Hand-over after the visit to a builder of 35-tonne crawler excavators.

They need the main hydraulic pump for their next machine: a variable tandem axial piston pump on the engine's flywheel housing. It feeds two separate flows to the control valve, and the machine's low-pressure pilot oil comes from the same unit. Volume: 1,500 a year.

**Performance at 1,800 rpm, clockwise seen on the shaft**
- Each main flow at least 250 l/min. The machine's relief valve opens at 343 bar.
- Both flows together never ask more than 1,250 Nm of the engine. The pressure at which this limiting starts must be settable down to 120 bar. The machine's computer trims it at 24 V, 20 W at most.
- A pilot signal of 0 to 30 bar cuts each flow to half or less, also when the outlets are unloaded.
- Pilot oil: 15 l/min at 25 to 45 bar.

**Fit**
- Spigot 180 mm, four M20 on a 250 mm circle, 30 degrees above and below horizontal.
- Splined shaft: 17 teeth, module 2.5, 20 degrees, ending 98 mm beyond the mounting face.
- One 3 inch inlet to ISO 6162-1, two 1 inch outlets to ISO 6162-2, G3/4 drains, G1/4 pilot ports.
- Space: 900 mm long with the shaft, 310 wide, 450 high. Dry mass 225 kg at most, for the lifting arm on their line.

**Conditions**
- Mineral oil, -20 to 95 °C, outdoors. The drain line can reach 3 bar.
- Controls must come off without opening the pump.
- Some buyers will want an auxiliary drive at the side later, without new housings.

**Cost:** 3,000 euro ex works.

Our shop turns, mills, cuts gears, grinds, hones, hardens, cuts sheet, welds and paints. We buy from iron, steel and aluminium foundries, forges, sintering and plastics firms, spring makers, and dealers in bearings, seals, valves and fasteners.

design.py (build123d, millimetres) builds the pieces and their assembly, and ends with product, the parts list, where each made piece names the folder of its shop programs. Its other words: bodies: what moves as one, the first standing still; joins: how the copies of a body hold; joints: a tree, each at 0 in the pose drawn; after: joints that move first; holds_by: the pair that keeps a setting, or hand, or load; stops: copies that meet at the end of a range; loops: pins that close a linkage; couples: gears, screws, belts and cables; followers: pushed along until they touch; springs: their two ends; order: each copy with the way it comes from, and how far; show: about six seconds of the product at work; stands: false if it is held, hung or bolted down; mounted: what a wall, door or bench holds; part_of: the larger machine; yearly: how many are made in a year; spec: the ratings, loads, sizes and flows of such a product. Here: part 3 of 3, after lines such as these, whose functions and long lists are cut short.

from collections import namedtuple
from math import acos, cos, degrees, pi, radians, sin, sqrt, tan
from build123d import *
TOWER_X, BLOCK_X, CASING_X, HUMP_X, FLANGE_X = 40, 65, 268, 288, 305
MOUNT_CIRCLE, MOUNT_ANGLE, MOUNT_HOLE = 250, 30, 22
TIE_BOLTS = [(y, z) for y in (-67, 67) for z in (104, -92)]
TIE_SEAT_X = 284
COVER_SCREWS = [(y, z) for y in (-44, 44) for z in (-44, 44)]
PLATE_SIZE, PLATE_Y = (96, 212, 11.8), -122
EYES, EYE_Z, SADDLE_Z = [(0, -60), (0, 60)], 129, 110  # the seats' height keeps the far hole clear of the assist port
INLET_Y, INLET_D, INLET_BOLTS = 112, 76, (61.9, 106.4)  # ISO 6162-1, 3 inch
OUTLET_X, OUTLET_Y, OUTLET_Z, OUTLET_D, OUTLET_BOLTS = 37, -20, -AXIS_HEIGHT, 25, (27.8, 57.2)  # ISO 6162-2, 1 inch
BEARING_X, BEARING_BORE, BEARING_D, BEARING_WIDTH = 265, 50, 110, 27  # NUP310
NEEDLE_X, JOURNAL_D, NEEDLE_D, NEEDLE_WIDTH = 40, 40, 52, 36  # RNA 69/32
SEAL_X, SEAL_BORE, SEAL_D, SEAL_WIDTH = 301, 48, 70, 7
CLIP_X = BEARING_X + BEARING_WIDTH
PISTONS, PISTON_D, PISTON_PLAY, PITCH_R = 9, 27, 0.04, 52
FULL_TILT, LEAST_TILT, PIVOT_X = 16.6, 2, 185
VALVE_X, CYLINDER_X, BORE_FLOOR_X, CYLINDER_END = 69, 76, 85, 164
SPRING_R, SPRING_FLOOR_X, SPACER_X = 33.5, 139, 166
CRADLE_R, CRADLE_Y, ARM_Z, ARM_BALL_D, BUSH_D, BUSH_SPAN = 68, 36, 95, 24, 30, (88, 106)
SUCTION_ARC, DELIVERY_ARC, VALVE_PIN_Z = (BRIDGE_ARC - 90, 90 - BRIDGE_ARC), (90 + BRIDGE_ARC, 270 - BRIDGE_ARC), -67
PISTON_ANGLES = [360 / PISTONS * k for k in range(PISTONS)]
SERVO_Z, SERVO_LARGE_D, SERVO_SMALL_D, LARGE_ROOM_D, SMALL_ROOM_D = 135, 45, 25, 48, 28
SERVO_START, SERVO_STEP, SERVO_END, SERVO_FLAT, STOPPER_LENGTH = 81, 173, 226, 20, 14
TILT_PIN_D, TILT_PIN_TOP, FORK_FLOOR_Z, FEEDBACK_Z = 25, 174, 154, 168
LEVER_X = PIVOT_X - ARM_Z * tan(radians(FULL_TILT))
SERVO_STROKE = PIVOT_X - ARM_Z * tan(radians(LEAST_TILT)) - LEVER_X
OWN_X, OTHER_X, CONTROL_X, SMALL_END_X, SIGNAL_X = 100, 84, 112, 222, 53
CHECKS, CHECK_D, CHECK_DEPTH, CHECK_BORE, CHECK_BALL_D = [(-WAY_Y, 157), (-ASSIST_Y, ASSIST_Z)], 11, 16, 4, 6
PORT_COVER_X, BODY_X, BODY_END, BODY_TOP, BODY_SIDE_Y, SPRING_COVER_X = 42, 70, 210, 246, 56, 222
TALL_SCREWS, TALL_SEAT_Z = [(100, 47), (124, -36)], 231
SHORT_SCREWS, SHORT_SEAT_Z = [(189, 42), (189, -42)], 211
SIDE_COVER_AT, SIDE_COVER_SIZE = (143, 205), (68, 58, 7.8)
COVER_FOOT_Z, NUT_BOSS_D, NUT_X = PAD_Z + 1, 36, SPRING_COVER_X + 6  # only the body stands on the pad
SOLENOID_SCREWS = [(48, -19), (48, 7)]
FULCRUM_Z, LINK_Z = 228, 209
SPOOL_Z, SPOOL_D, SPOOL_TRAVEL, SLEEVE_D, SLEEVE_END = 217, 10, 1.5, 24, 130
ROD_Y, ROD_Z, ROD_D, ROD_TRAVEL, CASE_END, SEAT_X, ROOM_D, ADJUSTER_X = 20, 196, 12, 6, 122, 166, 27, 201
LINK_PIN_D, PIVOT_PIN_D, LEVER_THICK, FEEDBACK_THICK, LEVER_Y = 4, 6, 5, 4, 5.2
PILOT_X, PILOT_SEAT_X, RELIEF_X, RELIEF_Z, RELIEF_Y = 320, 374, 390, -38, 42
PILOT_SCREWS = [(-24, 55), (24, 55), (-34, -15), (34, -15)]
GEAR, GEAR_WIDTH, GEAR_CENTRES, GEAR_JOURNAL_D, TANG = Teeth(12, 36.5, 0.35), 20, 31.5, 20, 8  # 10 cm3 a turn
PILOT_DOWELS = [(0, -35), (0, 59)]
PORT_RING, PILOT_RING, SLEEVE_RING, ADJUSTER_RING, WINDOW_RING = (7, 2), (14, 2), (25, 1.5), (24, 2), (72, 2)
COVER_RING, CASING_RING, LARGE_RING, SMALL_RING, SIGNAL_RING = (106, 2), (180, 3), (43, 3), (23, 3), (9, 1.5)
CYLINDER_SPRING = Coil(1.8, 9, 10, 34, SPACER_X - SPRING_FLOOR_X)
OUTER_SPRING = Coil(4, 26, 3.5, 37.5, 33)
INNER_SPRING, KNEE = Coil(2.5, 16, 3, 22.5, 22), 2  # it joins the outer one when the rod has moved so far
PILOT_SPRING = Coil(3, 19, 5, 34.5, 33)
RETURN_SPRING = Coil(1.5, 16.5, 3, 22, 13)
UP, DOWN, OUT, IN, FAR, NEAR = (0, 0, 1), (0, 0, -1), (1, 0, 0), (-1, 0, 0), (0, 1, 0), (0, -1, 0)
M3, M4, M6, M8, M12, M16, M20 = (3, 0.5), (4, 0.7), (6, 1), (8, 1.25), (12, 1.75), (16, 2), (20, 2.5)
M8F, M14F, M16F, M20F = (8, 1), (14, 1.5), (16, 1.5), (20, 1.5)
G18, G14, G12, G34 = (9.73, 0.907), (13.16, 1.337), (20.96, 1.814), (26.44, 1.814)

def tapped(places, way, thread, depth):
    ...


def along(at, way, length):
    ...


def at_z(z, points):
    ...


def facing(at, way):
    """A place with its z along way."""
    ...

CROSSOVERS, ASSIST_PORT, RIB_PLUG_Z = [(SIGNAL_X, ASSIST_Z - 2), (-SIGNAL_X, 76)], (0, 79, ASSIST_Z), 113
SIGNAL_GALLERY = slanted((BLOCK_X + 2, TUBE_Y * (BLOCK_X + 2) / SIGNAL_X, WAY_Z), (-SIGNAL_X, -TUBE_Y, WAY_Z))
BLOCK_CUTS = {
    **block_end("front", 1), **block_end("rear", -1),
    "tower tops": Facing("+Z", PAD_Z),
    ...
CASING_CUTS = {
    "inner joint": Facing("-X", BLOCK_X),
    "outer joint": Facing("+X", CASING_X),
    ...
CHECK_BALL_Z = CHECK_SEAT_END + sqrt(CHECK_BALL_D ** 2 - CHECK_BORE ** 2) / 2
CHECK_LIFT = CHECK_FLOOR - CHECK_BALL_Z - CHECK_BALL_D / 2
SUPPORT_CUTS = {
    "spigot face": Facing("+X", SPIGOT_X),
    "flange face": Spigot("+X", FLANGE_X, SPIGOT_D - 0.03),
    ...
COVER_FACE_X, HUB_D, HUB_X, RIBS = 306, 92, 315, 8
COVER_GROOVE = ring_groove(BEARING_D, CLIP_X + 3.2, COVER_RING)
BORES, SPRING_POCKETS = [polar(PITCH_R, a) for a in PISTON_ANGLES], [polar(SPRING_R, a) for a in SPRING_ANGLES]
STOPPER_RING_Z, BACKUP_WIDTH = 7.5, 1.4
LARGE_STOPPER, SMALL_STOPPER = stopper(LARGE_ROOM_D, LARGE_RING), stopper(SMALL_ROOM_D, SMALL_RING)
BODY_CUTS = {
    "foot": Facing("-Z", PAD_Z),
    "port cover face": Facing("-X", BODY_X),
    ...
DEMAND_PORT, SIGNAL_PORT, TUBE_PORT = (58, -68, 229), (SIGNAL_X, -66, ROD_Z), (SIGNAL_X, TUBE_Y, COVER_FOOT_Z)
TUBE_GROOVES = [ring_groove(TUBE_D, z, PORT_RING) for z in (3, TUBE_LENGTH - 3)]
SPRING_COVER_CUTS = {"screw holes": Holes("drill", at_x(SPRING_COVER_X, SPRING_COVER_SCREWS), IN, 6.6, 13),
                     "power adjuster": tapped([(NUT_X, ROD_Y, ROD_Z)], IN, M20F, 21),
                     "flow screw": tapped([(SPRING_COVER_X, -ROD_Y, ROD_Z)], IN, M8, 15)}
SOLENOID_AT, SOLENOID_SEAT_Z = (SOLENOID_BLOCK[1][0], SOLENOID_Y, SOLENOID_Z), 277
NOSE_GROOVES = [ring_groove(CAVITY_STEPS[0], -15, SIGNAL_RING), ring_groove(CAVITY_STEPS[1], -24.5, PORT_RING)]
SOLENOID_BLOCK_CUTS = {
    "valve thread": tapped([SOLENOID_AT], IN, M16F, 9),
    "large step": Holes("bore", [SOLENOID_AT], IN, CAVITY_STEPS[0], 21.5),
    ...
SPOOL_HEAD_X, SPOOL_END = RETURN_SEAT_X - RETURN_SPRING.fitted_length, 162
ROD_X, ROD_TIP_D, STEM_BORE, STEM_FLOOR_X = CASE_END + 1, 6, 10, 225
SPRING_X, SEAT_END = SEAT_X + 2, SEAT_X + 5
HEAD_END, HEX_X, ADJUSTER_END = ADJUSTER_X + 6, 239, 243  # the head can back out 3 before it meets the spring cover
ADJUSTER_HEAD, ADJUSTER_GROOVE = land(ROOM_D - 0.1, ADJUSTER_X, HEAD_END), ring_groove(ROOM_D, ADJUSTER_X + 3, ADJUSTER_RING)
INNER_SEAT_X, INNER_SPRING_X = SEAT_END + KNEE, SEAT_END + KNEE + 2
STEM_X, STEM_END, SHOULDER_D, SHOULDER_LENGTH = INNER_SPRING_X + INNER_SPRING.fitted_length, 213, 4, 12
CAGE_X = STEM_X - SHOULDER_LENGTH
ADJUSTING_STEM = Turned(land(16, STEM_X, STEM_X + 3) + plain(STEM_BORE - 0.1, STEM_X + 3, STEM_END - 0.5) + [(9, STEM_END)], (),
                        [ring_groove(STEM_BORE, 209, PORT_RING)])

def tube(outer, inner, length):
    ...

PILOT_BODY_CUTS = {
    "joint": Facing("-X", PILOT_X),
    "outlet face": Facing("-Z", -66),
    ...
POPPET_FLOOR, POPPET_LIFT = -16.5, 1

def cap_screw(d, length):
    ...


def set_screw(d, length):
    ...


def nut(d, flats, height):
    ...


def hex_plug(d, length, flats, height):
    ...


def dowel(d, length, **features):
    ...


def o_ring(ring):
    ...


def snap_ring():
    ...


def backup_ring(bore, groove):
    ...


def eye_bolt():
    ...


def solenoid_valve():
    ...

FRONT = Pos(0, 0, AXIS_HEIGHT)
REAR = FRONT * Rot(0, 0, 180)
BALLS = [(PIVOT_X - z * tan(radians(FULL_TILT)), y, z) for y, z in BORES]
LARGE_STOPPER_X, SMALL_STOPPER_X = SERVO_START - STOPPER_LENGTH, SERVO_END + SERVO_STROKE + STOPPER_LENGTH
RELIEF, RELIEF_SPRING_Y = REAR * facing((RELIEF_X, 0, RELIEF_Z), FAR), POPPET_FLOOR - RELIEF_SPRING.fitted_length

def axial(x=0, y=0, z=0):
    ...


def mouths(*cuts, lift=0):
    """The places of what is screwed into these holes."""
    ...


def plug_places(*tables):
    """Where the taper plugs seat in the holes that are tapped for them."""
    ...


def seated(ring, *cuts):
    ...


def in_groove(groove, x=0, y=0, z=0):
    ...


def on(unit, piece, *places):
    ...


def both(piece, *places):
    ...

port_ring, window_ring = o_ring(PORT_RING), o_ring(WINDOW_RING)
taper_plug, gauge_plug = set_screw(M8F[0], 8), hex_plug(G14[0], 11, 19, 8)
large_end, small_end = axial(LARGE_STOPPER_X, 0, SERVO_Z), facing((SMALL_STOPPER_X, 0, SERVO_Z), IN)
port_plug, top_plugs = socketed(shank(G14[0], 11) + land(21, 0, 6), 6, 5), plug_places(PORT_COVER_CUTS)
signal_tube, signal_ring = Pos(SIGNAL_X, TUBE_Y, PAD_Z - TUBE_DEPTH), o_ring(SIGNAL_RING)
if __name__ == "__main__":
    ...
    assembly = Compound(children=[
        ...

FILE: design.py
        *both(tube(80, BEARING_BORE, BEARING_WIDTH), axial(BEARING_X)),  # Bearing inner ring
        *both(tube(BEARING_D, 80.06, BEARING_WIDTH), axial(BEARING_X)),  # Bearing outer ring
        *both(tube(NEEDLE_D, JOURNAL_D, NEEDLE_WIDTH), axial(NEEDLE_X)),  # Needle bearing
        *both(snap_ring(), axial(CLIP_X)),  # Snap ring
        FRONT * axial(SEAL_X) * tube(SEAL_D, SEAL_BORE, SEAL_WIDTH),  # Shaft seal-1
        FRONT * axial(*SOLENOID_AT) * solenoid_valve(),  # Solenoid valve-1
        *on(FRONT, eye_bolt(), *[Pos(*at) * Rot(0, 0, 90) for at in at_z(EYE_Z, EYES)]),  # Eye bolt
        *both(cap_screw(20, 250), *[axial(TIE_SEAT_X, *at) for at in TIE_BOLTS]),  # Tie bolt
        *on(FRONT, cap_screw(12, 30), *mouths(BLOCK_CUTS["plate screws"], lift=PLATE_SIZE[2])),  # Plate screw
        *both(cap_screw(8, 20), *[axial(COVER_FACE_X, *at) for at in COVER_SCREWS]),  # Cover screw
        *on(REAR, cap_screw(8, 65), *[axial(PILOT_SEAT_X, *at) for at in PILOT_SCREWS]),  # Pilot screw
        *both(cap_screw(8, 70), *[Pos(*at, TALL_SEAT_Z) for at in TALL_SCREWS]),  # Tall screw
        *both(cap_screw(8, 50), *[Pos(*at, SHORT_SEAT_Z) for at in SHORT_SCREWS]),  # Short screw
        *both(cap_screw(6, 40), *mouths(BODY_CUTS["port cover screws"], lift=BODY_X - PORT_COVER_X)),  # Port cover screw
        *both(cap_screw(6, 20), *mouths(SPRING_COVER_CUTS["screw holes"])),  # Spring cover screw
        *both(cap_screw(6, 20), *mouths(BODY_CUTS["side cover screws"], lift=SIDE_COVER_SIZE[2])),  # Side cover screw
        *on(FRONT, cap_screw(6, 40), *[Pos(*at, SOLENOID_SEAT_Z) for at in SOLENOID_SCREWS]),  # Solenoid screw
        *both(set_screw(20, 40), facing((LARGE_STOPPER_X - 40, 0, SERVO_Z), IN)),  # Full flow screw
        *both(set_screw(20, 35), axial(SMALL_STOPPER_X + 35, 0, SERVO_Z)),  # Least flow screw
        *both(nut(20, 30, 10), facing((TOWER_X, 0, SERVO_Z), IN), axial(HUMP_X, 0, SERVO_Z)),  # Stop nut
        *both(nut(20, 30, 10), axial(NUT_X, ROD_Y, ROD_Z)),  # Adjuster nut
        *both(set_screw(8, 35), axial(STEM_END + 35, ROD_Y, ROD_Z)),  # Stem screw
        *both(set_screw(8, 20), axial(HEAD_END + 20, -ROD_Y, ROD_Z)),  # Demand screw
        *both(nut(8, 13, 4), axial(ADJUSTER_END, ROD_Y, ROD_Z), axial(SPRING_COVER_X, -ROD_Y, ROD_Z)),  # Lock nut
        *both(dowel(PIVOT_PIN_D, 26), facing((LEVER_X, -13, FEEDBACK_Z), FAR)),  # Feedback pin
        *both(dowel(PIVOT_PIN_D, 60, puller=tapped([(0, 0, 0)], UP, M4, 6)), facing((LEVER_X, -37, FULCRUM_Z), FAR)),  # Fulcrum pin
        *both(dowel(LINK_PIN_D, 10), facing((LEVER_X, -5, SPOOL_Z), FAR)),  # Spool pin
        *both(dowel(LINK_PIN_D, 20), facing((LEVER_X, -10, LINK_Z), FAR)),  # Link pin
        *both(dowel(LINK_PIN_D, 12), facing((LEVER_X, LEVER_Y, ROD_Z), FAR), facing((LEVER_X, -LEVER_Y, ROD_Z), NEAR)),  # Lever pin
        *both(dowel(6, 16), axial(VALVE_X - 10, 0, VALVE_PIN_Z)),  # Valve plate pin
        *on(REAR, dowel(6, 16), *[axial(PILOT_X - 10, *at) for at in PILOT_DOWELS]),  # Pilot dowel
        *both(tube(8, 5, 16), axial(BLOCK_X - 8, 0, -104), axial(CASING_X - 8, 0, 106)),  # Spring pin
        *both(hex_plug(G34[0], 16, 36, 12), *mouths(CASING_CUTS["low drain"], CASING_CUTS["high drain"])),  # Drain plug
        *both(set_screw(M14F[0], 10), *mouths(BODY_CUTS["cross plug"], BODY_CUTS["lever plugs"])),  # Regulator plug
        *both(gauge_plug, *mouths(BODY_CUTS["gauge port"]), facing(SIGNAL_PORT, NEAR)),  # Gauge plug
        *both(hex_plug(G18[0], 8, 14, 6), *mouths(CASING_CUTS["cross plug"])),  # Servo plug
        *both(port_plug, facing(DEMAND_PORT, NEAR)),  # Port plug
        *on(REAR, port_plug, *mouths(PILOT_BODY_CUTS["gauge port"])),  # Port plug
        *both(taper_plug, *plug_places(CASING_CUTS, SUPPORT_CUTS, BODY_CUTS), top_plugs[2]),  # Unit plug
        *on(FRONT, taper_plug, *plug_places(BLOCK_CUTS)),  # Block plug
        *on(FRONT, taper_plug, *plug_places(SOLENOID_BLOCK_CUTS)),  # Signal plug
        *on(REAR, taper_plug, *top_plugs[:2]),  # Signal plug
        *on(REAR, taper_plug, *plug_places(PILOT_BODY_CUTS)),  # Return plug
        *both(o_ring(CASING_RING), *seated(CASING_RING, CASING_CUTS["inner ring"], CASING_CUTS["outer ring"])),  # Casing O-ring
        *both(o_ring(COVER_RING), in_groove(COVER_GROOVE)),  # Cover O-ring
        *both(o_ring(LARGE_RING), large_end * Pos(0, 0, STOPPER_RING_Z)),  # Large O-ring
        *both(o_ring(SMALL_RING), small_end * Pos(0, 0, STOPPER_RING_Z)),  # Small O-ring
        *both(backup_ring(LARGE_ROOM_D, *LARGE_STOPPER.grooves), large_end),  # Large back-up ring
        *both(backup_ring(SMALL_ROOM_D, *SMALL_STOPPER.grooves), small_end),  # Small back-up ring
        *both(o_ring(PILOT_RING), *seated(PILOT_RING, BODY_CUTS["pilot ring"], BODY_CUTS["side ring"])),  # Pilot O-ring
        *both(o_ring(SLEEVE_RING), *seated(SLEEVE_RING, BODY_CUTS["sleeve rings"])),  # Body O-ring
        *both(o_ring(ADJUSTER_RING), *[in_groove(ADJUSTER_GROOVE, 0, y, ROD_Z) for y in (ROD_Y, -ROD_Y)]),  # Adjuster O-ring
        *both(port_ring, in_groove(*ADJUSTING_STEM.grooves, 0, ROD_Y, ROD_Z)),  # Stem O-ring
        *both(port_ring, *seated(PORT_RING, CASING_CUTS["gallery rings"], CASING_CUTS["check rooms"])),  # Gallery O-ring
        *both(port_ring, *seated(PORT_RING, CASING_CUTS["cradle rings"])),  # Cradle O-ring
        *both(port_ring, *seated(PORT_RING, BODY_CUTS["port rings"])),  # Port O-ring
        *both(port_ring, *[signal_tube * Pos(0, 0, (start + end) / 2) for _, start, end in TUBE_GROOVES]),  # Tube O-ring
        *on(FRONT, signal_ring, *seated(SIGNAL_RING, SOLENOID_BLOCK_CUTS["port rings"])),  # Signal O-ring
        FRONT * in_groove(NOSE_GROOVES[0], *SOLENOID_AT) * signal_ring,  # Supply O-ring-1
        FRONT * in_groove(NOSE_GROOVES[1], *SOLENOID_AT) * port_ring,  # Nose O-ring-1
        *both(window_ring, *seated(WINDOW_RING, BODY_CUTS["foot ring"])),  # Window O-ring
        *on(FRONT, window_ring, *seated(WINDOW_RING, BLOCK_CUTS["plate ring"])),  # Window O-ring
        *on(REAR, window_ring, *seated(WINDOW_RING, PILOT_BODY_CUTS["joint ring"])),  # Window O-ring
    ])


# ---------------------------------------------------------------- The product
UNITS = {"front": FRONT, "rear": REAR}
PER_UNIT = {"Liner": PISTONS, "Piston": PISTONS, "Shoe": PISTONS, "Cylinder spring": PISTONS, "Spring seat": 2, "Control lever": 2,
            "Tie bolt": 4, "Cover screw": 4, "Tall screw": 2, "Short screw": 2, "Port cover screw": 4, "Spring cover screw": 4,
            "Side cover screw": 4, "Stop nut": 2, "Lock nut": 2, "Lever pin": 2, "Spring pin": 2, "Drain plug": 2,
            "Regulator plug": 3, "Gauge plug": 2, "Unit plug": 9, "Casing O-ring": 2, "Body O-ring": 2, "Pilot O-ring": 2,
            "Adjuster O-ring": 2, "Gallery O-ring": 7, "Cradle O-ring": 2, "Port O-ring": 4, "Tube O-ring": 2,
            "Check seat": 2, "Check stopper": 2, "Check ball": 2}
CHECK_NAMES = ("delivery check", "pilot check")
NORMAL, ALONG_ARM = (cos(radians(FULL_TILT)), 0, sin(radians(FULL_TILT))), (-sin(radians(FULL_TILT)), 0, cos(radians(FULL_TILT)))
PAINT, RATED_BAR, PILOT_BAR, RATED_TORQUE = "black paint", 343, 39, 1050


def numbered(name, first, last):
    return [f"{name}-{k}" for k in range(first, last + 1)]


class Unit:
    """Names, places and steps of the front or the rear unit."""

    def __init__(self, side):
        self.side, self.place, self.index = side, UNITS[side], list(UNITS).index(side)

    def __call__(self, name, k=1):
        return f"{name}-{self.index * PER_UNIT.get(name, 1) + k}"

    def all(self, *names):
        return [copy for n in names for copy in ([n] if n[-1].isdigit() else [f"@{self.side} {n[1:]}"] if n[0] == "@"
                                                 else [self(n, k + 1) for k in range(PER_UNIT.get(n, 1))])]

    def own(self, name):
        return name if name in ("frame", "rotor") else f"{self.side} {name}"

    def at(self, *point):
        return list((self.place * Pos(*point)).position)

    def way(self, way, length=1):
        return list(Vector(way).rotate(Axis.Z, 180 * self.index) * length)

    def joint(self, kind, body, carrier, at, axis, **more):
        return {"name": self.own(body), "type": kind, "on": self.own(carrier), "moves": self.own(body),
                "at": self.at(*at), "axis": self.way(axis), **more}

    def slot(self, slotted, pinned, at, along):
        return {"type": "slot", "between": [self.own(slotted), self.own(pinned)], "at": self.at(*at),
                "axis": self.way(FAR), "along": self.way(along)}

    def spring(self, copy, coil, first, second, x, y, z):
        return {"copy": copy, "from": [self.own(first), self.at(x, y, z)], "to": [self.own(second), self.at(x + coil.fitted_length, y, z)]}

    def put(self, way, travel, *names):
        return {"put": self.all(*names), "from": self.way(way), "travel": travel}

    def group(self, name, first, *steps):
        return {"group": self.own(name), "steps": [{"put": self.all(first)}, *steps]}


def unit_bodies(u):
    # The compensator piston is not fixed to its rod: oil and springs keep them together
    bodies = {"swash": u.all("Swash plate", "Shoe plate", "Tilting bush"), "set plate": u.all("Set plate"),
              "servo": u.all("Servo piston", "Tilting pin", "Feedback pin"),
              "spool": u.all("Spool", "Spool pin"), "feedback": u.all("Feedback lever", "Link pin"),
              "power lever": [u("Control lever"), u("Lever pin")], "demand lever": [u("Control lever", 2), u("Lever pin", 2)],
              "power rod": u.all("Compensator rod", "Compensator piston", u("Spring seat")),
              "demand": u.all("Pilot piston", u("Spring seat", 2)), "inner seat": u.all("Inner seat"),
              **{name: [ball] for name, ball in zip(CHECK_NAMES, u.all("Check ball"))}}
    for k in range(1, PISTONS + 1):
        bodies |= {f"piston {k}": [u("Piston", k)], f"shoe {k}": [u("Shoe", k)]}
    return {u.own(name): copies for name, copies in bodies.items()}


def unit_joints(u):
    # Levers, pistons and shoes have no range of their own: the loops lead and limit them
    # "after" is the state in which the spool is shut or free to move; oil brings it about, and nothing is latched
    pivot = (PIVOT_X, 0, 0)
    signal = {"range": [0, ROD_TRAVEL], "holds_by": "load", "after": {u.own("servo"): SERVO_STROKE, u.own("spool"): 0}}
    joints = [u.joint("hinge", "swash", "frame", pivot, FAR, range=[0, FULL_TILT - LEAST_TILT], after={u.own("spool"): 0}),
              # At work the oil that the spool traps holds the servo; at rest the cylinder springs do, by pressing the cradle.
              u.joint("slide", "servo", "frame", (LEVER_X, 0, SERVO_Z), OUT, range=[0, SERVO_STROKE],
                      holds_by=u.all("Swash plate", "Swash support"), after={u.own("spool"): 0}),
              u.joint("hinge", "set plate", "swash", pivot, NORMAL),
              u.joint("slide", "spool", "frame", (OWN_X, 0, SPOOL_Z), OUT, range=[-SPOOL_TRAVEL, SPOOL_TRAVEL],
                      after={u.own("servo"): SERVO_STROKE / 2}),
              u.joint("hinge", "feedback", "spool", (LEVER_X, 0, SPOOL_Z), NEAR),
              u.joint("hinge", "demand lever", "frame", (LEVER_X, -LEVER_Y, FULCRUM_Z), NEAR),
              u.joint("hinge", "power lever", "frame", (LEVER_X, LEVER_Y, FULCRUM_Z), NEAR),
              u.joint("slide", "demand", "frame", (LEVER_X, -ROD_Y, ROD_Z), OUT, **signal),
              u.joint("slide", "power rod", "frame", (LEVER_X, ROD_Y, ROD_Z), OUT, **signal),
              u.joint("slide", "inner seat", "frame", (CAGE_X, ROD_Y, ROD_Z), OUT, range=[0, ROD_TRAVEL - KNEE]),
              *[u.joint("slide", name, "frame", (BLOCK_X + CHECK_BALL_Z, *at), OUT, range=[0, CHECK_LIFT], holds_by="load")
                for name, at in zip(CHECK_NAMES, CHECKS)]]
    for k, (ball, angle) in enumerate(zip(BALLS, PISTON_ANGLES), 1):
        radial = Vector(FAR) * cos(radians(angle)) + Vector(ALONG_ARM) * sin(radians(angle))
        joints += [u.joint("slide", f"piston {k}", "rotor", ball, OUT),
                   u.joint("turn-slide", f"shoe {k}", "set plate", pivot, radial, about=u.way(NORMAL)) if k > 1
                   else u.joint("slide", f"shoe {k}", "set plate", ball, radial)]
    return joints


def unit_loops(u):
    return [u.slot("swash", "servo", (LEVER_X, 0, ARM_Z), ALONG_ARM), u.slot("feedback", "servo", (LEVER_X, 0, FEEDBACK_Z), UP),
            u.slot("demand", "demand lever", (LEVER_X, 4 - ROD_Y, ROD_Z), UP),
            u.slot("power rod", "power lever", (LEVER_X, ROD_Y - 4, ROD_Z), UP),
            *[{"type": "ball", "between": [u.own(f"shoe {k}"), u.own(f"piston {k}")], "at": u.at(*ball), "axis": u.way(OUT)}
              for k, ball in enumerate(BALLS, 1)]]


def unit_stops(u):
    checks = [{"joint": u.own(name), "at": at, "between": [u("Check ball", k), u(stop, k)]}
              for k, name in enumerate(CHECK_NAMES, 1) for at, stop in ((0, "Check seat"), (CHECK_LIFT, "Check stopper"))]
    return checks + [{"joint": u.own(joint), "at": at, "between": [u(a), u(b)]} for joint, at, a, b in (
        ("servo", 0, "Servo piston", "Large stopper"), ("servo", SERVO_STROKE, "Servo piston", "Small stopper"),
        ("spool", SPOOL_TRAVEL, "Spool", "Sleeve"), ("spool", -SPOOL_TRAVEL, "Spool", "Port cover"),
        ("power rod", 0, "Compensator piston", "Port cover"), ("demand", 0, "Pilot piston", "Port cover"),
        ("inner seat", 0, "Inner seat", "Shoulder screw"))]


def unit_springs(u):
    return [*[u.spring(u("Cylinder spring", k), CYLINDER_SPRING, "rotor", "rotor", SPRING_FLOOR_X, *at)
              for k, at in enumerate(SPRING_POCKETS, 1)],
            u.spring(u("Return spring"), RETURN_SPRING, "spool", "frame", SPOOL_HEAD_X, 0, SPOOL_Z),
            u.spring(u("Outer spring"), OUTER_SPRING, "power rod", "frame", SPRING_X, ROD_Y, ROD_Z),
            u.spring(u("Inner spring"), INNER_SPRING, "inner seat", "frame", INNER_SPRING_X, ROD_Y, ROD_Z),
            u.spring(u("Pilot spring"), PILOT_SPRING, "demand", "frame", SPRING_X, -ROD_Y, ROD_Z)]


def unit_joins(u):
    pressed = [*[(liner, u("Cylinder block")) for liner in u.all("Liner")],
               (u("Shoe plate"), u("Swash plate")), (u("Tilting bush"), u("Swash plate")), (u("Feedback pin"), u("Tilting pin")),
               (u("Link pin"), u("Feedback lever")), (u("Fulcrum pin"), u("Regulator body")),
               *zip(u.all("Lever pin"), u.all("Control lever")), *zip(u.all("Spring seat"), u.all("Compensator rod", "Pilot piston")),
               (u("Needle bearing"), "Valve block-1"), (u("Valve plate pin"), "Valve block-1"),
               *[(pin, u("Casing")) for pin in u.all("Spring pin", "Check seat")], (u("Bearing inner ring"), f"{u.side.title()} shaft-1")]
    return [*[[*pair, "press"] for pair in pressed], [u("Cylinder face"), u("Cylinder block"), "braze"],
            [u("Tilting pin"), u("Servo piston"), "glue"]]  # retaining compound


def unit_flows(u):
    """Inlet to a cylinder, a cylinder to the outlet and to the cradle, and delivery and pilot oil through their checks to the servo."""
    pressing, *_, sucking = sorted((u.at(BORE_FLOOR_X + 1, *at) for at in BORES), key=lambda at: at[1])
    outlet = front.at(u.at(OUTLET_X, 0, 0)[0], OUTLET_Y, OUTLET_Z + 3)
    cradle, servo = front.at(u.at(PIVOT_X + CRADLE_R - 5, 0, 0)[0], -PITCH_R, 18), u.at(SERVO_END + 10, 0, SERVO_Z)
    feeds = zip(CHECK_NAMES, (RATED_BAR, PILOT_BAR), (outlet, front.at(*along(ASSIST_PORT, NEAR, 3))))
    return [{"of": "mineral oil", "bar": 1, "in": front.at(0, INLET_Y - 3, 0), "out": sucking},
            *[{"of": "mineral oil", "bar": RATED_BAR, "in": pressing, "out": end} for end in (outlet, cradle)],
            *[{"of": "mineral oil", "bar": bar, "in": start, "out": servo, "open": {u.own(check): CHECK_LIFT}}
              for check, bar, start in feeds]]


def unit_order(u, valve_plate):
    back, plugs = tuple(-Vector(NORMAL)), u.all("Unit plug")
    return [
        u.group("large stopper", "Large stopper", u.put(OUT, 15, "Large back-up ring"), u.put(OUT, 15, "Large O-ring")),
        u.group("small stopper", "Small stopper", u.put(IN, 15, "Small back-up ring"), u.put(IN, 15, "Small O-ring")),
        u.group("tilting pin", "Tilting pin", u.put(FAR, 35, "Feedback pin")),
        u.group("swash", "Swash plate", u.put(back, 50, "Shoe plate"), u.put(ALONG_ARM, 30, "Tilting bush")),
        u.group("shaft", f"{u.side.title()} shaft-1", u.put(OUT, 150, "Bearing inner ring", "Bearing outer ring"),
                u.put(OUT, 120, "Snap ring")),
        # Shoes are swaged on their pistons first, and each pair drops squarely through the set plate
        u.group("pistons", "Set plate", u.put(back, 50, "Spherical bush"), u.put(NORMAL, 25, "Shoe"), u.put(back, 30, "Piston")),
        u.group("cylinder", "Cylinder block", u.put(IN, 10, "Cylinder face")),
        u.group("rotating group", "@cylinder", u.put(OUT, 120, "Liner", "Cylinder spring"),
                u.put(OUT, 40, "Spacer"), u.put(OUT, 120, "@pistons")),
        u.group("unit", "Casing", u.put(OUT, 15, *plugs[:2], u("Casing O-ring", 2), u("Spring pin", 2), "Cradle O-ring"),
                u.put(IN, 20, "Check stopper"), u.put(IN, 20, "Check ball"), u.put(IN, 20, "Check seat"),
                u.put(IN, 170, "Servo piston"), u.put(UP, 100, "@tilting pin"),
                u.put(IN, 25, "@large stopper"), u.put(OUT, 25, "@small stopper"),
                {"put": u.all("@swash"), "path": [u.way(ALONG_ARM, -22.5), u.way(OUT, 150)]},
                u.put(OUT, 40, "Swash support"), u.put(OUT, 330, "@shaft"), u.put(IN, 240, "@rotating group"),
                u.put(IN, 80, u("Casing O-ring"), u("Spring pin"), "Gallery O-ring")),
        u.put(OUT, 60, "Needle bearing", "Valve plate pin", "Full flow screw"), u.put(IN, 25, u("Stop nut")),
        u.put(OUT, 20, valve_plate), u.put(OUT, 90, "@unit"),
        u.put(OUT, 290, "Tie bolt", "Least flow screw"), u.put(OUT, 30, u("Stop nut", 2)),
        u.put(NEAR, 25, u("Drain plug"), plugs[3]), u.put(FAR, 25, u("Drain plug", 2), plugs[5], "Servo plug"),
        u.put(-Vector(SUPPORT_CUTS["near slant plug"].way), 15, plugs[2]), u.put(-Vector(SUPPORT_CUTS["far slant plug"].way), 15, plugs[4])]


def regulator_order(u):
    return [
        u.group("power lever", u("Control lever"), u.put(FAR, 15, u("Lever pin"))),
        u.group("demand lever", u("Control lever", 2), u.put(NEAR, 15, u("Lever pin", 2))),
        u.group("compensator", "Compensator case", u.put(OUT, 60, "Compensator piston")),
        u.group("stem", "Adjusting stem", u.put(OUT, 12, "Stem O-ring"), u.put(IN, 10, "Inner spring"),
                u.put(IN, 20, "Inner seat"), u.put(IN, 35, "Shoulder screw")),
        u.group("tube", "Signal tube", u.put(DOWN, 8, u("Tube O-ring")), u.put(UP, 8, u("Tube O-ring", 2))),
        u.group("adjuster", "Power adjuster", u.put(IN, 10, u("Adjuster O-ring")), u.put(IN, 20, "@stem")),
        u.group("ring", "Adjusting ring", u.put(IN, 10, u("Adjuster O-ring", 2))),
        u.group("regulator", "Regulator body", u.put(IN, 110, "Compensator rod", "Pilot piston", "Sleeve"), u.put(IN, 60, "@compensator"),
                u.put(IN, 25, "Return spring"), u.put(IN, 100, "Spool"), u.put(DOWN, 60, "Feedback lever"), u.put(FAR, 70, "Spool pin"),
                u.put(DOWN, 80, "@power lever"), u.put(DOWN, 80, "@demand lever"), u.put(NEAR, 90, "Fulcrum pin", "Link pin"),
                u.put(OUT, 50, "Spring seat"), u.put(OUT, 50, "Outer spring", "Pilot spring"),
                u.put(OUT, 45, "@adjuster"), u.put(OUT, 20, "@ring"), u.put(OUT, 40, "Spring cover"),
                u.put(OUT, 40, "Spring cover screw", "Adjuster nut", "Stem screw", "Demand screw"), u.put(OUT, 30, "Lock nut"),
                u.put(IN, 10, "Body O-ring", u("Pilot O-ring")), u.put(IN, 20, "Port cover"), u.put(IN, 50, "Port cover screw"),
                u.put(FAR, 10, u("Pilot O-ring", 2)), u.put(FAR, 20, "Side cover"), u.put(FAR, 30, "Side cover screw"),
                u.put(NEAR, 30, "Regulator plug", "Gauge plug", "Port plug", u("Unit plug", 7)), u.put(FAR, 25, u("Unit plug", 8)),
                u.put(UP, 15, u("Unit plug", 9)), u.put(DOWN, 25, "Port O-ring", "Window O-ring")),
        u.put(UP, 20, "@tube"), u.put(UP, 40, "@regulator"), u.put(UP, 90, "Tall screw", "Short screw")]


def made(material, finish, *names):
    return {name: {"folder": name.lower().replace(" ", "_"), "material": material, "finish": finish} for name in names}


def bought(what, finish, *names, **more):
    return {name: {"bought": what, "finish": finish, **more} for name in names}


def thread(size, start, end, male=True):
    return {"male": male, "d": size[0], "pitch": size[1], "from": [0, 0, start], "to": [0, 0, end]}


def tap_threads(*cuts):
    return [{"male": False, "d": cut.d, "pitch": cut.pitch, "from": at, "to": list(Vector(at) + Vector(cut.way) * cut.depth)}
            for cut in cuts for at in cut.places]


def threaded(what, size, length, *names):
    return bought(what, PAINT, *names, material="steel", threads=[thread(size, 0, -length)])


def o_rings(ring, *names):
    return bought(f"ORING {ring[0]}x{ring[1]}", "black rubber", *[f"{n} O-ring" for n in names], material="rubber NBR")


def setting(**travels):
    """The same travels in both units."""
    return {f"{side} {joint}": travel for side in UNITS for joint, travel in travels.items()}


front, rear = Unit("front"), Unit("rear")
pieces = {
    **made("ductile iron", PAINT, "Valve block", "Casing", "Swash support", "Regulator body", "Port cover", "Pilot flange", "Pilot body"),
    **made("mild steel S235", PAINT, "Side plate", "Side cover", "Spring cover", "Solenoid block"),
    **made("aluminium A356", "aluminium", "Seal cover"),
    **made("ductile iron GJS-600", "cast iron", "Swash plate"),
    **made("alloy steel 42CrMo4", "steel", "Cylinder block", "Tilting pin", "Feedback lever", "Control lever"),
    **made("nitriding steel 31CrMoV9", "steel", "Coupling", "Spherical bush", "Set plate", "Shoe plate",
           "Right valve plate", "Left valve plate"),
    **made("case-hardening steel 16MnCr5", "steel", "Piston", "Servo piston", "Sleeve", "Spool", "Compensator case", "Compensator piston",
           "Compensator rod", "Pilot piston", "Drive gear", "Idler gear"),
    **made("case-hardening steel 20MnCr5", "steel", "Front shaft", "Rear shaft"),
    **made("steel C45", "steel", "Spacer", "Large stopper", "Small stopper", "Spring seat", "Adjusting stem", "Adjusting ring",
           "Inner seat", "Check stopper", "Signal tube"),
    **made("steel C45", "blackened steel", "Power adjuster"),
    **made("bearing steel 100Cr6", "steel", "Tilting bush", "Check seat", "Relief seat", "Relief poppet"),
    **made("bronze CuSn12", "bronze", "Cylinder face"),
    **made("bronze CuAl10", "bronze", "Liner", "Shoe"),
    **made("spring steel", "steel", *[f"{n} spring" for n in ("Cylinder", "Outer", "Inner", "Pilot", "Return", "Relief")]),
    **bought("cylindrical roller bearing NUP310, 50 x 110 x 27", "steel", "Bearing inner ring", "Bearing outer ring", material="steel"),
    **bought("needle roller bearing RNA 69/32, 40 x 52 x 36", "steel", "Needle bearing", material="steel"),
    **bought("circlip DIN 471 50x2", "blackened steel", "Snap ring", material="spring steel", flexible=True),
    **bought("rotary shaft seal 48 x 70 x 7, pressure type for 5 bar", "black rubber", "Shaft seal", material="rubber FKM"),
    **bought("scarf-cut back-up ring for a 48 bore", "white plastic", "Large back-up ring", material="PTFE", flexible=True),
    **bought("scarf-cut back-up ring for a 28 bore", "white plastic", "Small back-up ring", material="PTFE", flexible=True),
    **bought("spring pin ISO 8752 8x16", "blackened steel", "Spring pin", material="spring steel"),
    **bought(f"BALL {CHECK_BALL_D}", "steel", "Check ball"),
    **bought("shoulder screw 4 x 12, M3", "steel", "Shoulder screw", material="steel", threads=[thread(M3, 0, -6)]),
    **bought("sealing lock nut M14x1.5", PAINT, "Relief nut", material="steel", threads=[thread(M14F, 0, 7, male=False)]),
    **{name: {"bought": f"hardened dowel pin {what}", "finish": "steel", "material": "steel"} for name, what in {
        "Feedback pin": "ISO 8734 6x26", "Spool pin": "ISO 8734 4x10", "Link pin": "ISO 8734 4x20", "Lever pin": "ISO 8734 4x12",
        "Fulcrum pin": "ISO 8735 6x60, with pulling thread"}.items()},
    **threaded("socket set screw M14x1.5x20", M14F, 20, "Relief screw"),
    **threaded("proportional reducing cartridge valve 24 V 17 W, with socket and collar seal", M16F, 7, "Solenoid valve"),
    **threaded("eye bolt DIN 580 M12", M12, 20.5, "Eye bolt"),
    **threaded("hexagon plug G3/4 with seal", G34, 16, "Drain plug"),
    **threaded("hexagon plug G1/4 with seal", G14, 11, "Gauge plug"),
    **threaded("hexagon plug G1/8 with seal", G18, 8, "Servo plug"),
    **threaded("socket plug G1/4 with seal", G14, 11, "Port plug"),
    **threaded("taper plug DIN 906 M14x1.5", M14F, 10, "Regulator plug"),
    **threaded("taper plug DIN 906 M8x1", M8F, 8, "Unit plug", "Block plug", "Signal plug", "Return plug"),
    **{name: {"bought": what, "finish": "blackened steel"} for name, what in {
        "Tie bolt": "ISO4762 M20x250", "Plate screw": "ISO4762 M12x30", "Cover screw": "ISO4762 M8x20", "Pilot screw": "ISO4762 M8x65",
        "Tall screw": "ISO4762 M8x70", "Short screw": "ISO4762 M8x50",
        "Port cover screw": "ISO4762 M6x40", "Solenoid screw": "ISO4762 M6x40",
        "Spring cover screw": "ISO4762 M6x20", "Side cover screw": "ISO4762 M6x20", "Full flow screw": "ISO4026 M20x40",
        "Least flow screw": "ISO4026 M20x35", "Stem screw": "ISO4026 M8x35", "Demand screw": "ISO4026 M8x20", "Stop nut": "ISO4035 M20",
        "Adjuster nut": "ISO4035 M20x1.5", "Lock nut": "ISO4035 M8",
        "Valve plate pin": "ISO2338 6x16", "Pilot dowel": "ISO2338 6x16"}.items()},
    **o_rings(CASING_RING, "Casing"), **o_rings(COVER_RING, "Cover"), **o_rings(LARGE_RING, "Large"), **o_rings(SMALL_RING, "Small"),
    **o_rings(PILOT_RING, "Pilot"), **o_rings(SLEEVE_RING, "Body"), **o_rings(ADJUSTER_RING, "Adjuster"),
    **o_rings(WINDOW_RING, "Window"), **o_rings(PORT_RING, "Stem", "Gallery", "Cradle", "Port", "Tube", "Nose"),
    **o_rings(SIGNAL_RING, "Signal", "Supply"),
}
pieces["Shoe"]["set"] = True
pieces["Power adjuster"]["threads"] = [thread(M20F, HEAD_END + 3, HEX_X), thread(M8, STEM_FLOOR_X, ADJUSTER_END, male=False)]
pieces["Spring cover"]["threads"] = tap_threads(SPRING_COVER_CUTS["power adjuster"], SPRING_COVER_CUTS["flow screw"])
pieces["Swash support"]["threads"] = tap_threads(SUPPORT_CUTS["stop screw"])
pieces["Valve block"]["threads"] = tap_threads(BLOCK_CUTS["front stop screw"], BLOCK_CUTS["rear stop screw"])

# Demand, spool and servo: the signal opens the spool, the servo follows, and its feedback shuts the spool again.
REGULATING = [(0, 0, 0), (2, SPOOL_TRAVEL, 0), (ROD_TRAVEL, SPOOL_TRAVEL, 15), (ROD_TRAVEL, 0, SERVO_STROKE),
              (4, -1.3, SERVO_STROKE), (0, -1.3, 7), (0, 0, 0)]

product = {
    "name": "Tandem axial piston pump, 2 x 160 cm3",
    "yearly": 1500,
    "part_of": "excavator",
    "stands": False,
    "mounted": ["Swash support-1"],
    "pieces": pieces,
    # Stop screws, stoppers and adjusters stand in the frame as set and locked; oil keeps each stopper on its screw
    # Cylinder blocks, spherical bushes and the coupling turn with the rotor, but float along their splines
    "bodies": {"frame": ["Valve block-1"], "idler": ["Idler gear-1"], "poppet": ["Relief poppet-1"],
               **unit_bodies(front), **unit_bodies(rear),
               "rotor": ["Front shaft-1", "Rear shaft-1", "Coupling-1", "Drive gear-1", *[copy for u in (front, rear) for copy in u.all(
                   "Cylinder block", "Cylinder face", "Liner", "Cylinder spring", "Spacer", "Spherical bush",
                   "Bearing inner ring", "Snap ring")]]},
    "joins": [*unit_joins(front), *unit_joins(rear), ["Shaft seal-1", "Seal cover-1", "press"], ["Relief seat-1", "Pilot body-1", "press"],
              *[[pin, "Pilot flange-1", "press"] for pin in numbered("Pilot dowel", 1, 2)]],
    "joints": [{"name": "shaft", "type": "hinge", "on": "frame", "moves": "rotor", "at": front.at(BEARING_X, 0, 0), "axis": IN,
                "after": setting(servo=0, spool=0)},
               {"name": "idler", "type": "hinge", "on": "frame", "moves": "idler", "at": rear.at(PILOT_X, 0, GEAR_CENTRES), "axis": IN},
               {"name": "relief", "type": "slide", "on": "frame", "moves": "poppet", "at": rear.at(RELIEF_X, POPPET_FLOOR, RELIEF_Z),
                "axis": rear.way(NEAR), "range": [0, POPPET_LIFT], "holds_by": "load"},
               *unit_joints(front), *unit_joints(rear)],
    "loops": unit_loops(front) + unit_loops(rear),
    "couples": [{"follows": "idler", "drive": "shaft", "ratio": -1, "between": ["Idler gear-1", "Drive gear-1"]}],
    "followers": [{"joint": u.own("inner seat"), "between": u.all("Inner seat", u("Spring seat")), "toward": -1} for u in (front, rear)],
    "stops": [*unit_stops(front), *unit_stops(rear), {"joint": "relief", "at": 0, "between": ["Relief poppet-1", "Relief seat-1"]}],
    "springs": [*unit_springs(front), *unit_springs(rear),
                {"copy": "Relief spring-1", "from": ["frame", rear.at(RELIEF_X, RELIEF_SPRING_Y, RELIEF_Z)],
                 "to": ["poppet", rear.at(RELIEF_X, POPPET_FLOOR, RELIEF_Z)]}],
    "order": [
        {"put": ["Valve block-1"]},
        front.put(UP, 15, *numbered("Block plug", 1, 3)), front.put(FAR, 40, *numbered("Block plug", 4, 5)),
        front.put(-Vector(SIGNAL_GALLERY.way), 20, "Block plug-6"), front.put(OUT, 120, "Block plug-7", "Coupling-1"),
        front.put(NEAR, 15, "Block plug-8"),
        *unit_order(rear, "Left valve plate-1"), *unit_order(front, "Right valve plate-1"),
        front.group("cover", "Seal cover-1", front.put(IN, 30, "Shaft seal-1", "Cover O-ring")),
        front.put(OUT, 120, "@cover"), front.put(OUT, 40, "Cover screw"),
        rear.group("cover", "Pilot flange-1", rear.put(IN, 15, "Cover O-ring"), rear.put(OUT, 20, *numbered("Pilot dowel", 1, 2))),
        rear.put(OUT, 40, "@cover"), rear.put(OUT, 50, "Cover screw", "Drive gear-1"), rear.put(OUT, 60, "Idler gear-1"),
        rear.group("pilot body", "Pilot body-1",
                   *[rear.put(NEAR, 55, f"Relief {n}-1") for n in ("seat", "poppet", "spring", "screw", "nut")],
                   rear.put(FAR, 20, "Port plug-3"), rear.put(DOWN, 15, "Return plug-1"),
                   rear.put(IN, 10, "Window O-ring-4")),
        rear.put(OUT, 50, "@pilot body"), rear.put(OUT, 100, *numbered("Pilot screw", 1, 4)),
        front.put(NEAR, 10, "Window O-ring-3"), front.put(NEAR, 20, "Side plate-1"), front.put(NEAR, 40, *numbered("Plate screw", 1, 4)),
        front.put(UP, 90, *numbered("Eye bolt", 1, 2)),
        *regulator_order(rear), *regulator_order(front), rear.put(UP, 15, "Signal plug-4", "Signal plug-5"),
        front.group("cartridge", "Solenoid valve-1", front.put(IN, 20, "Supply O-ring-1"), front.put(IN, 10, "Nose O-ring-1")),
        front.group("solenoid", "Solenoid block-1", front.put(NEAR, 15, "Signal plug-1", "Signal plug-2"),
                    front.put(UP, 15, "Signal plug-3"), front.put(OUT, 35, "@cartridge"),
                    front.put(DOWN, 10, *numbered("Signal O-ring", 1, 2))),
        front.put(UP, 20, "@solenoid"), front.put(UP, 60, *numbered("Solenoid screw", 1, 2))],
    "show": [{"move": {"shaft": 360 * k, **setting(demand=demand, spool=spool, servo=servo)}, "seconds": 0.9, "steady": True}
             for k, (demand, spool, servo) in enumerate(REGULATING, 1)],
    "spec": {
        "size": [810, 275, 402], "grams": 200000, "volts": 24, "watts": 17,  # volts and watts are the solenoid's
        "mates": [["Swash support-1", f"PCD {MOUNT_CIRCLE}"], ["Casing-1", "G3/4 port"], ["Casing-2", "G3/4 port"],
                  ["Port cover-1", "G1/4 port"], ["Port cover-2", "G1/4 port"], ["Regulator body-1", "G1/4 port"],
                  ["Solenoid block-1", "G1/4 port"], ["Pilot body-1", "G1/2 port"], ["Pilot body-1", "G1/4 port"],
                  ["Valve block-1", "G1/4 port", front.at(*ASSIST_PORT), FAR]],
        "work": [{"drive": u.own("servo"), "by": "fluid", "out": u.own("swash"), "travel": FULL_TILT - LEAST_TILT} for u in (front, rear)],
        "loads": [{"joint": "shaft", "newton_metres": RATED_TORQUE}, {"in": "Cylinder block-1", "bar": RATED_BAR},
                  {"in": "Valve block-1", "bar": RATED_BAR}, {"in": "Regulator body-1", "bar": RATED_BAR},
                  {"in": "Pilot body-1", "bar": PILOT_BAR},
                  {"in": "Casing-1", "bar": 4}],  # in its large room; the flows state what its servo bores and galleries carry
        "flows": unit_flows(front) + unit_flows(rear)},
}
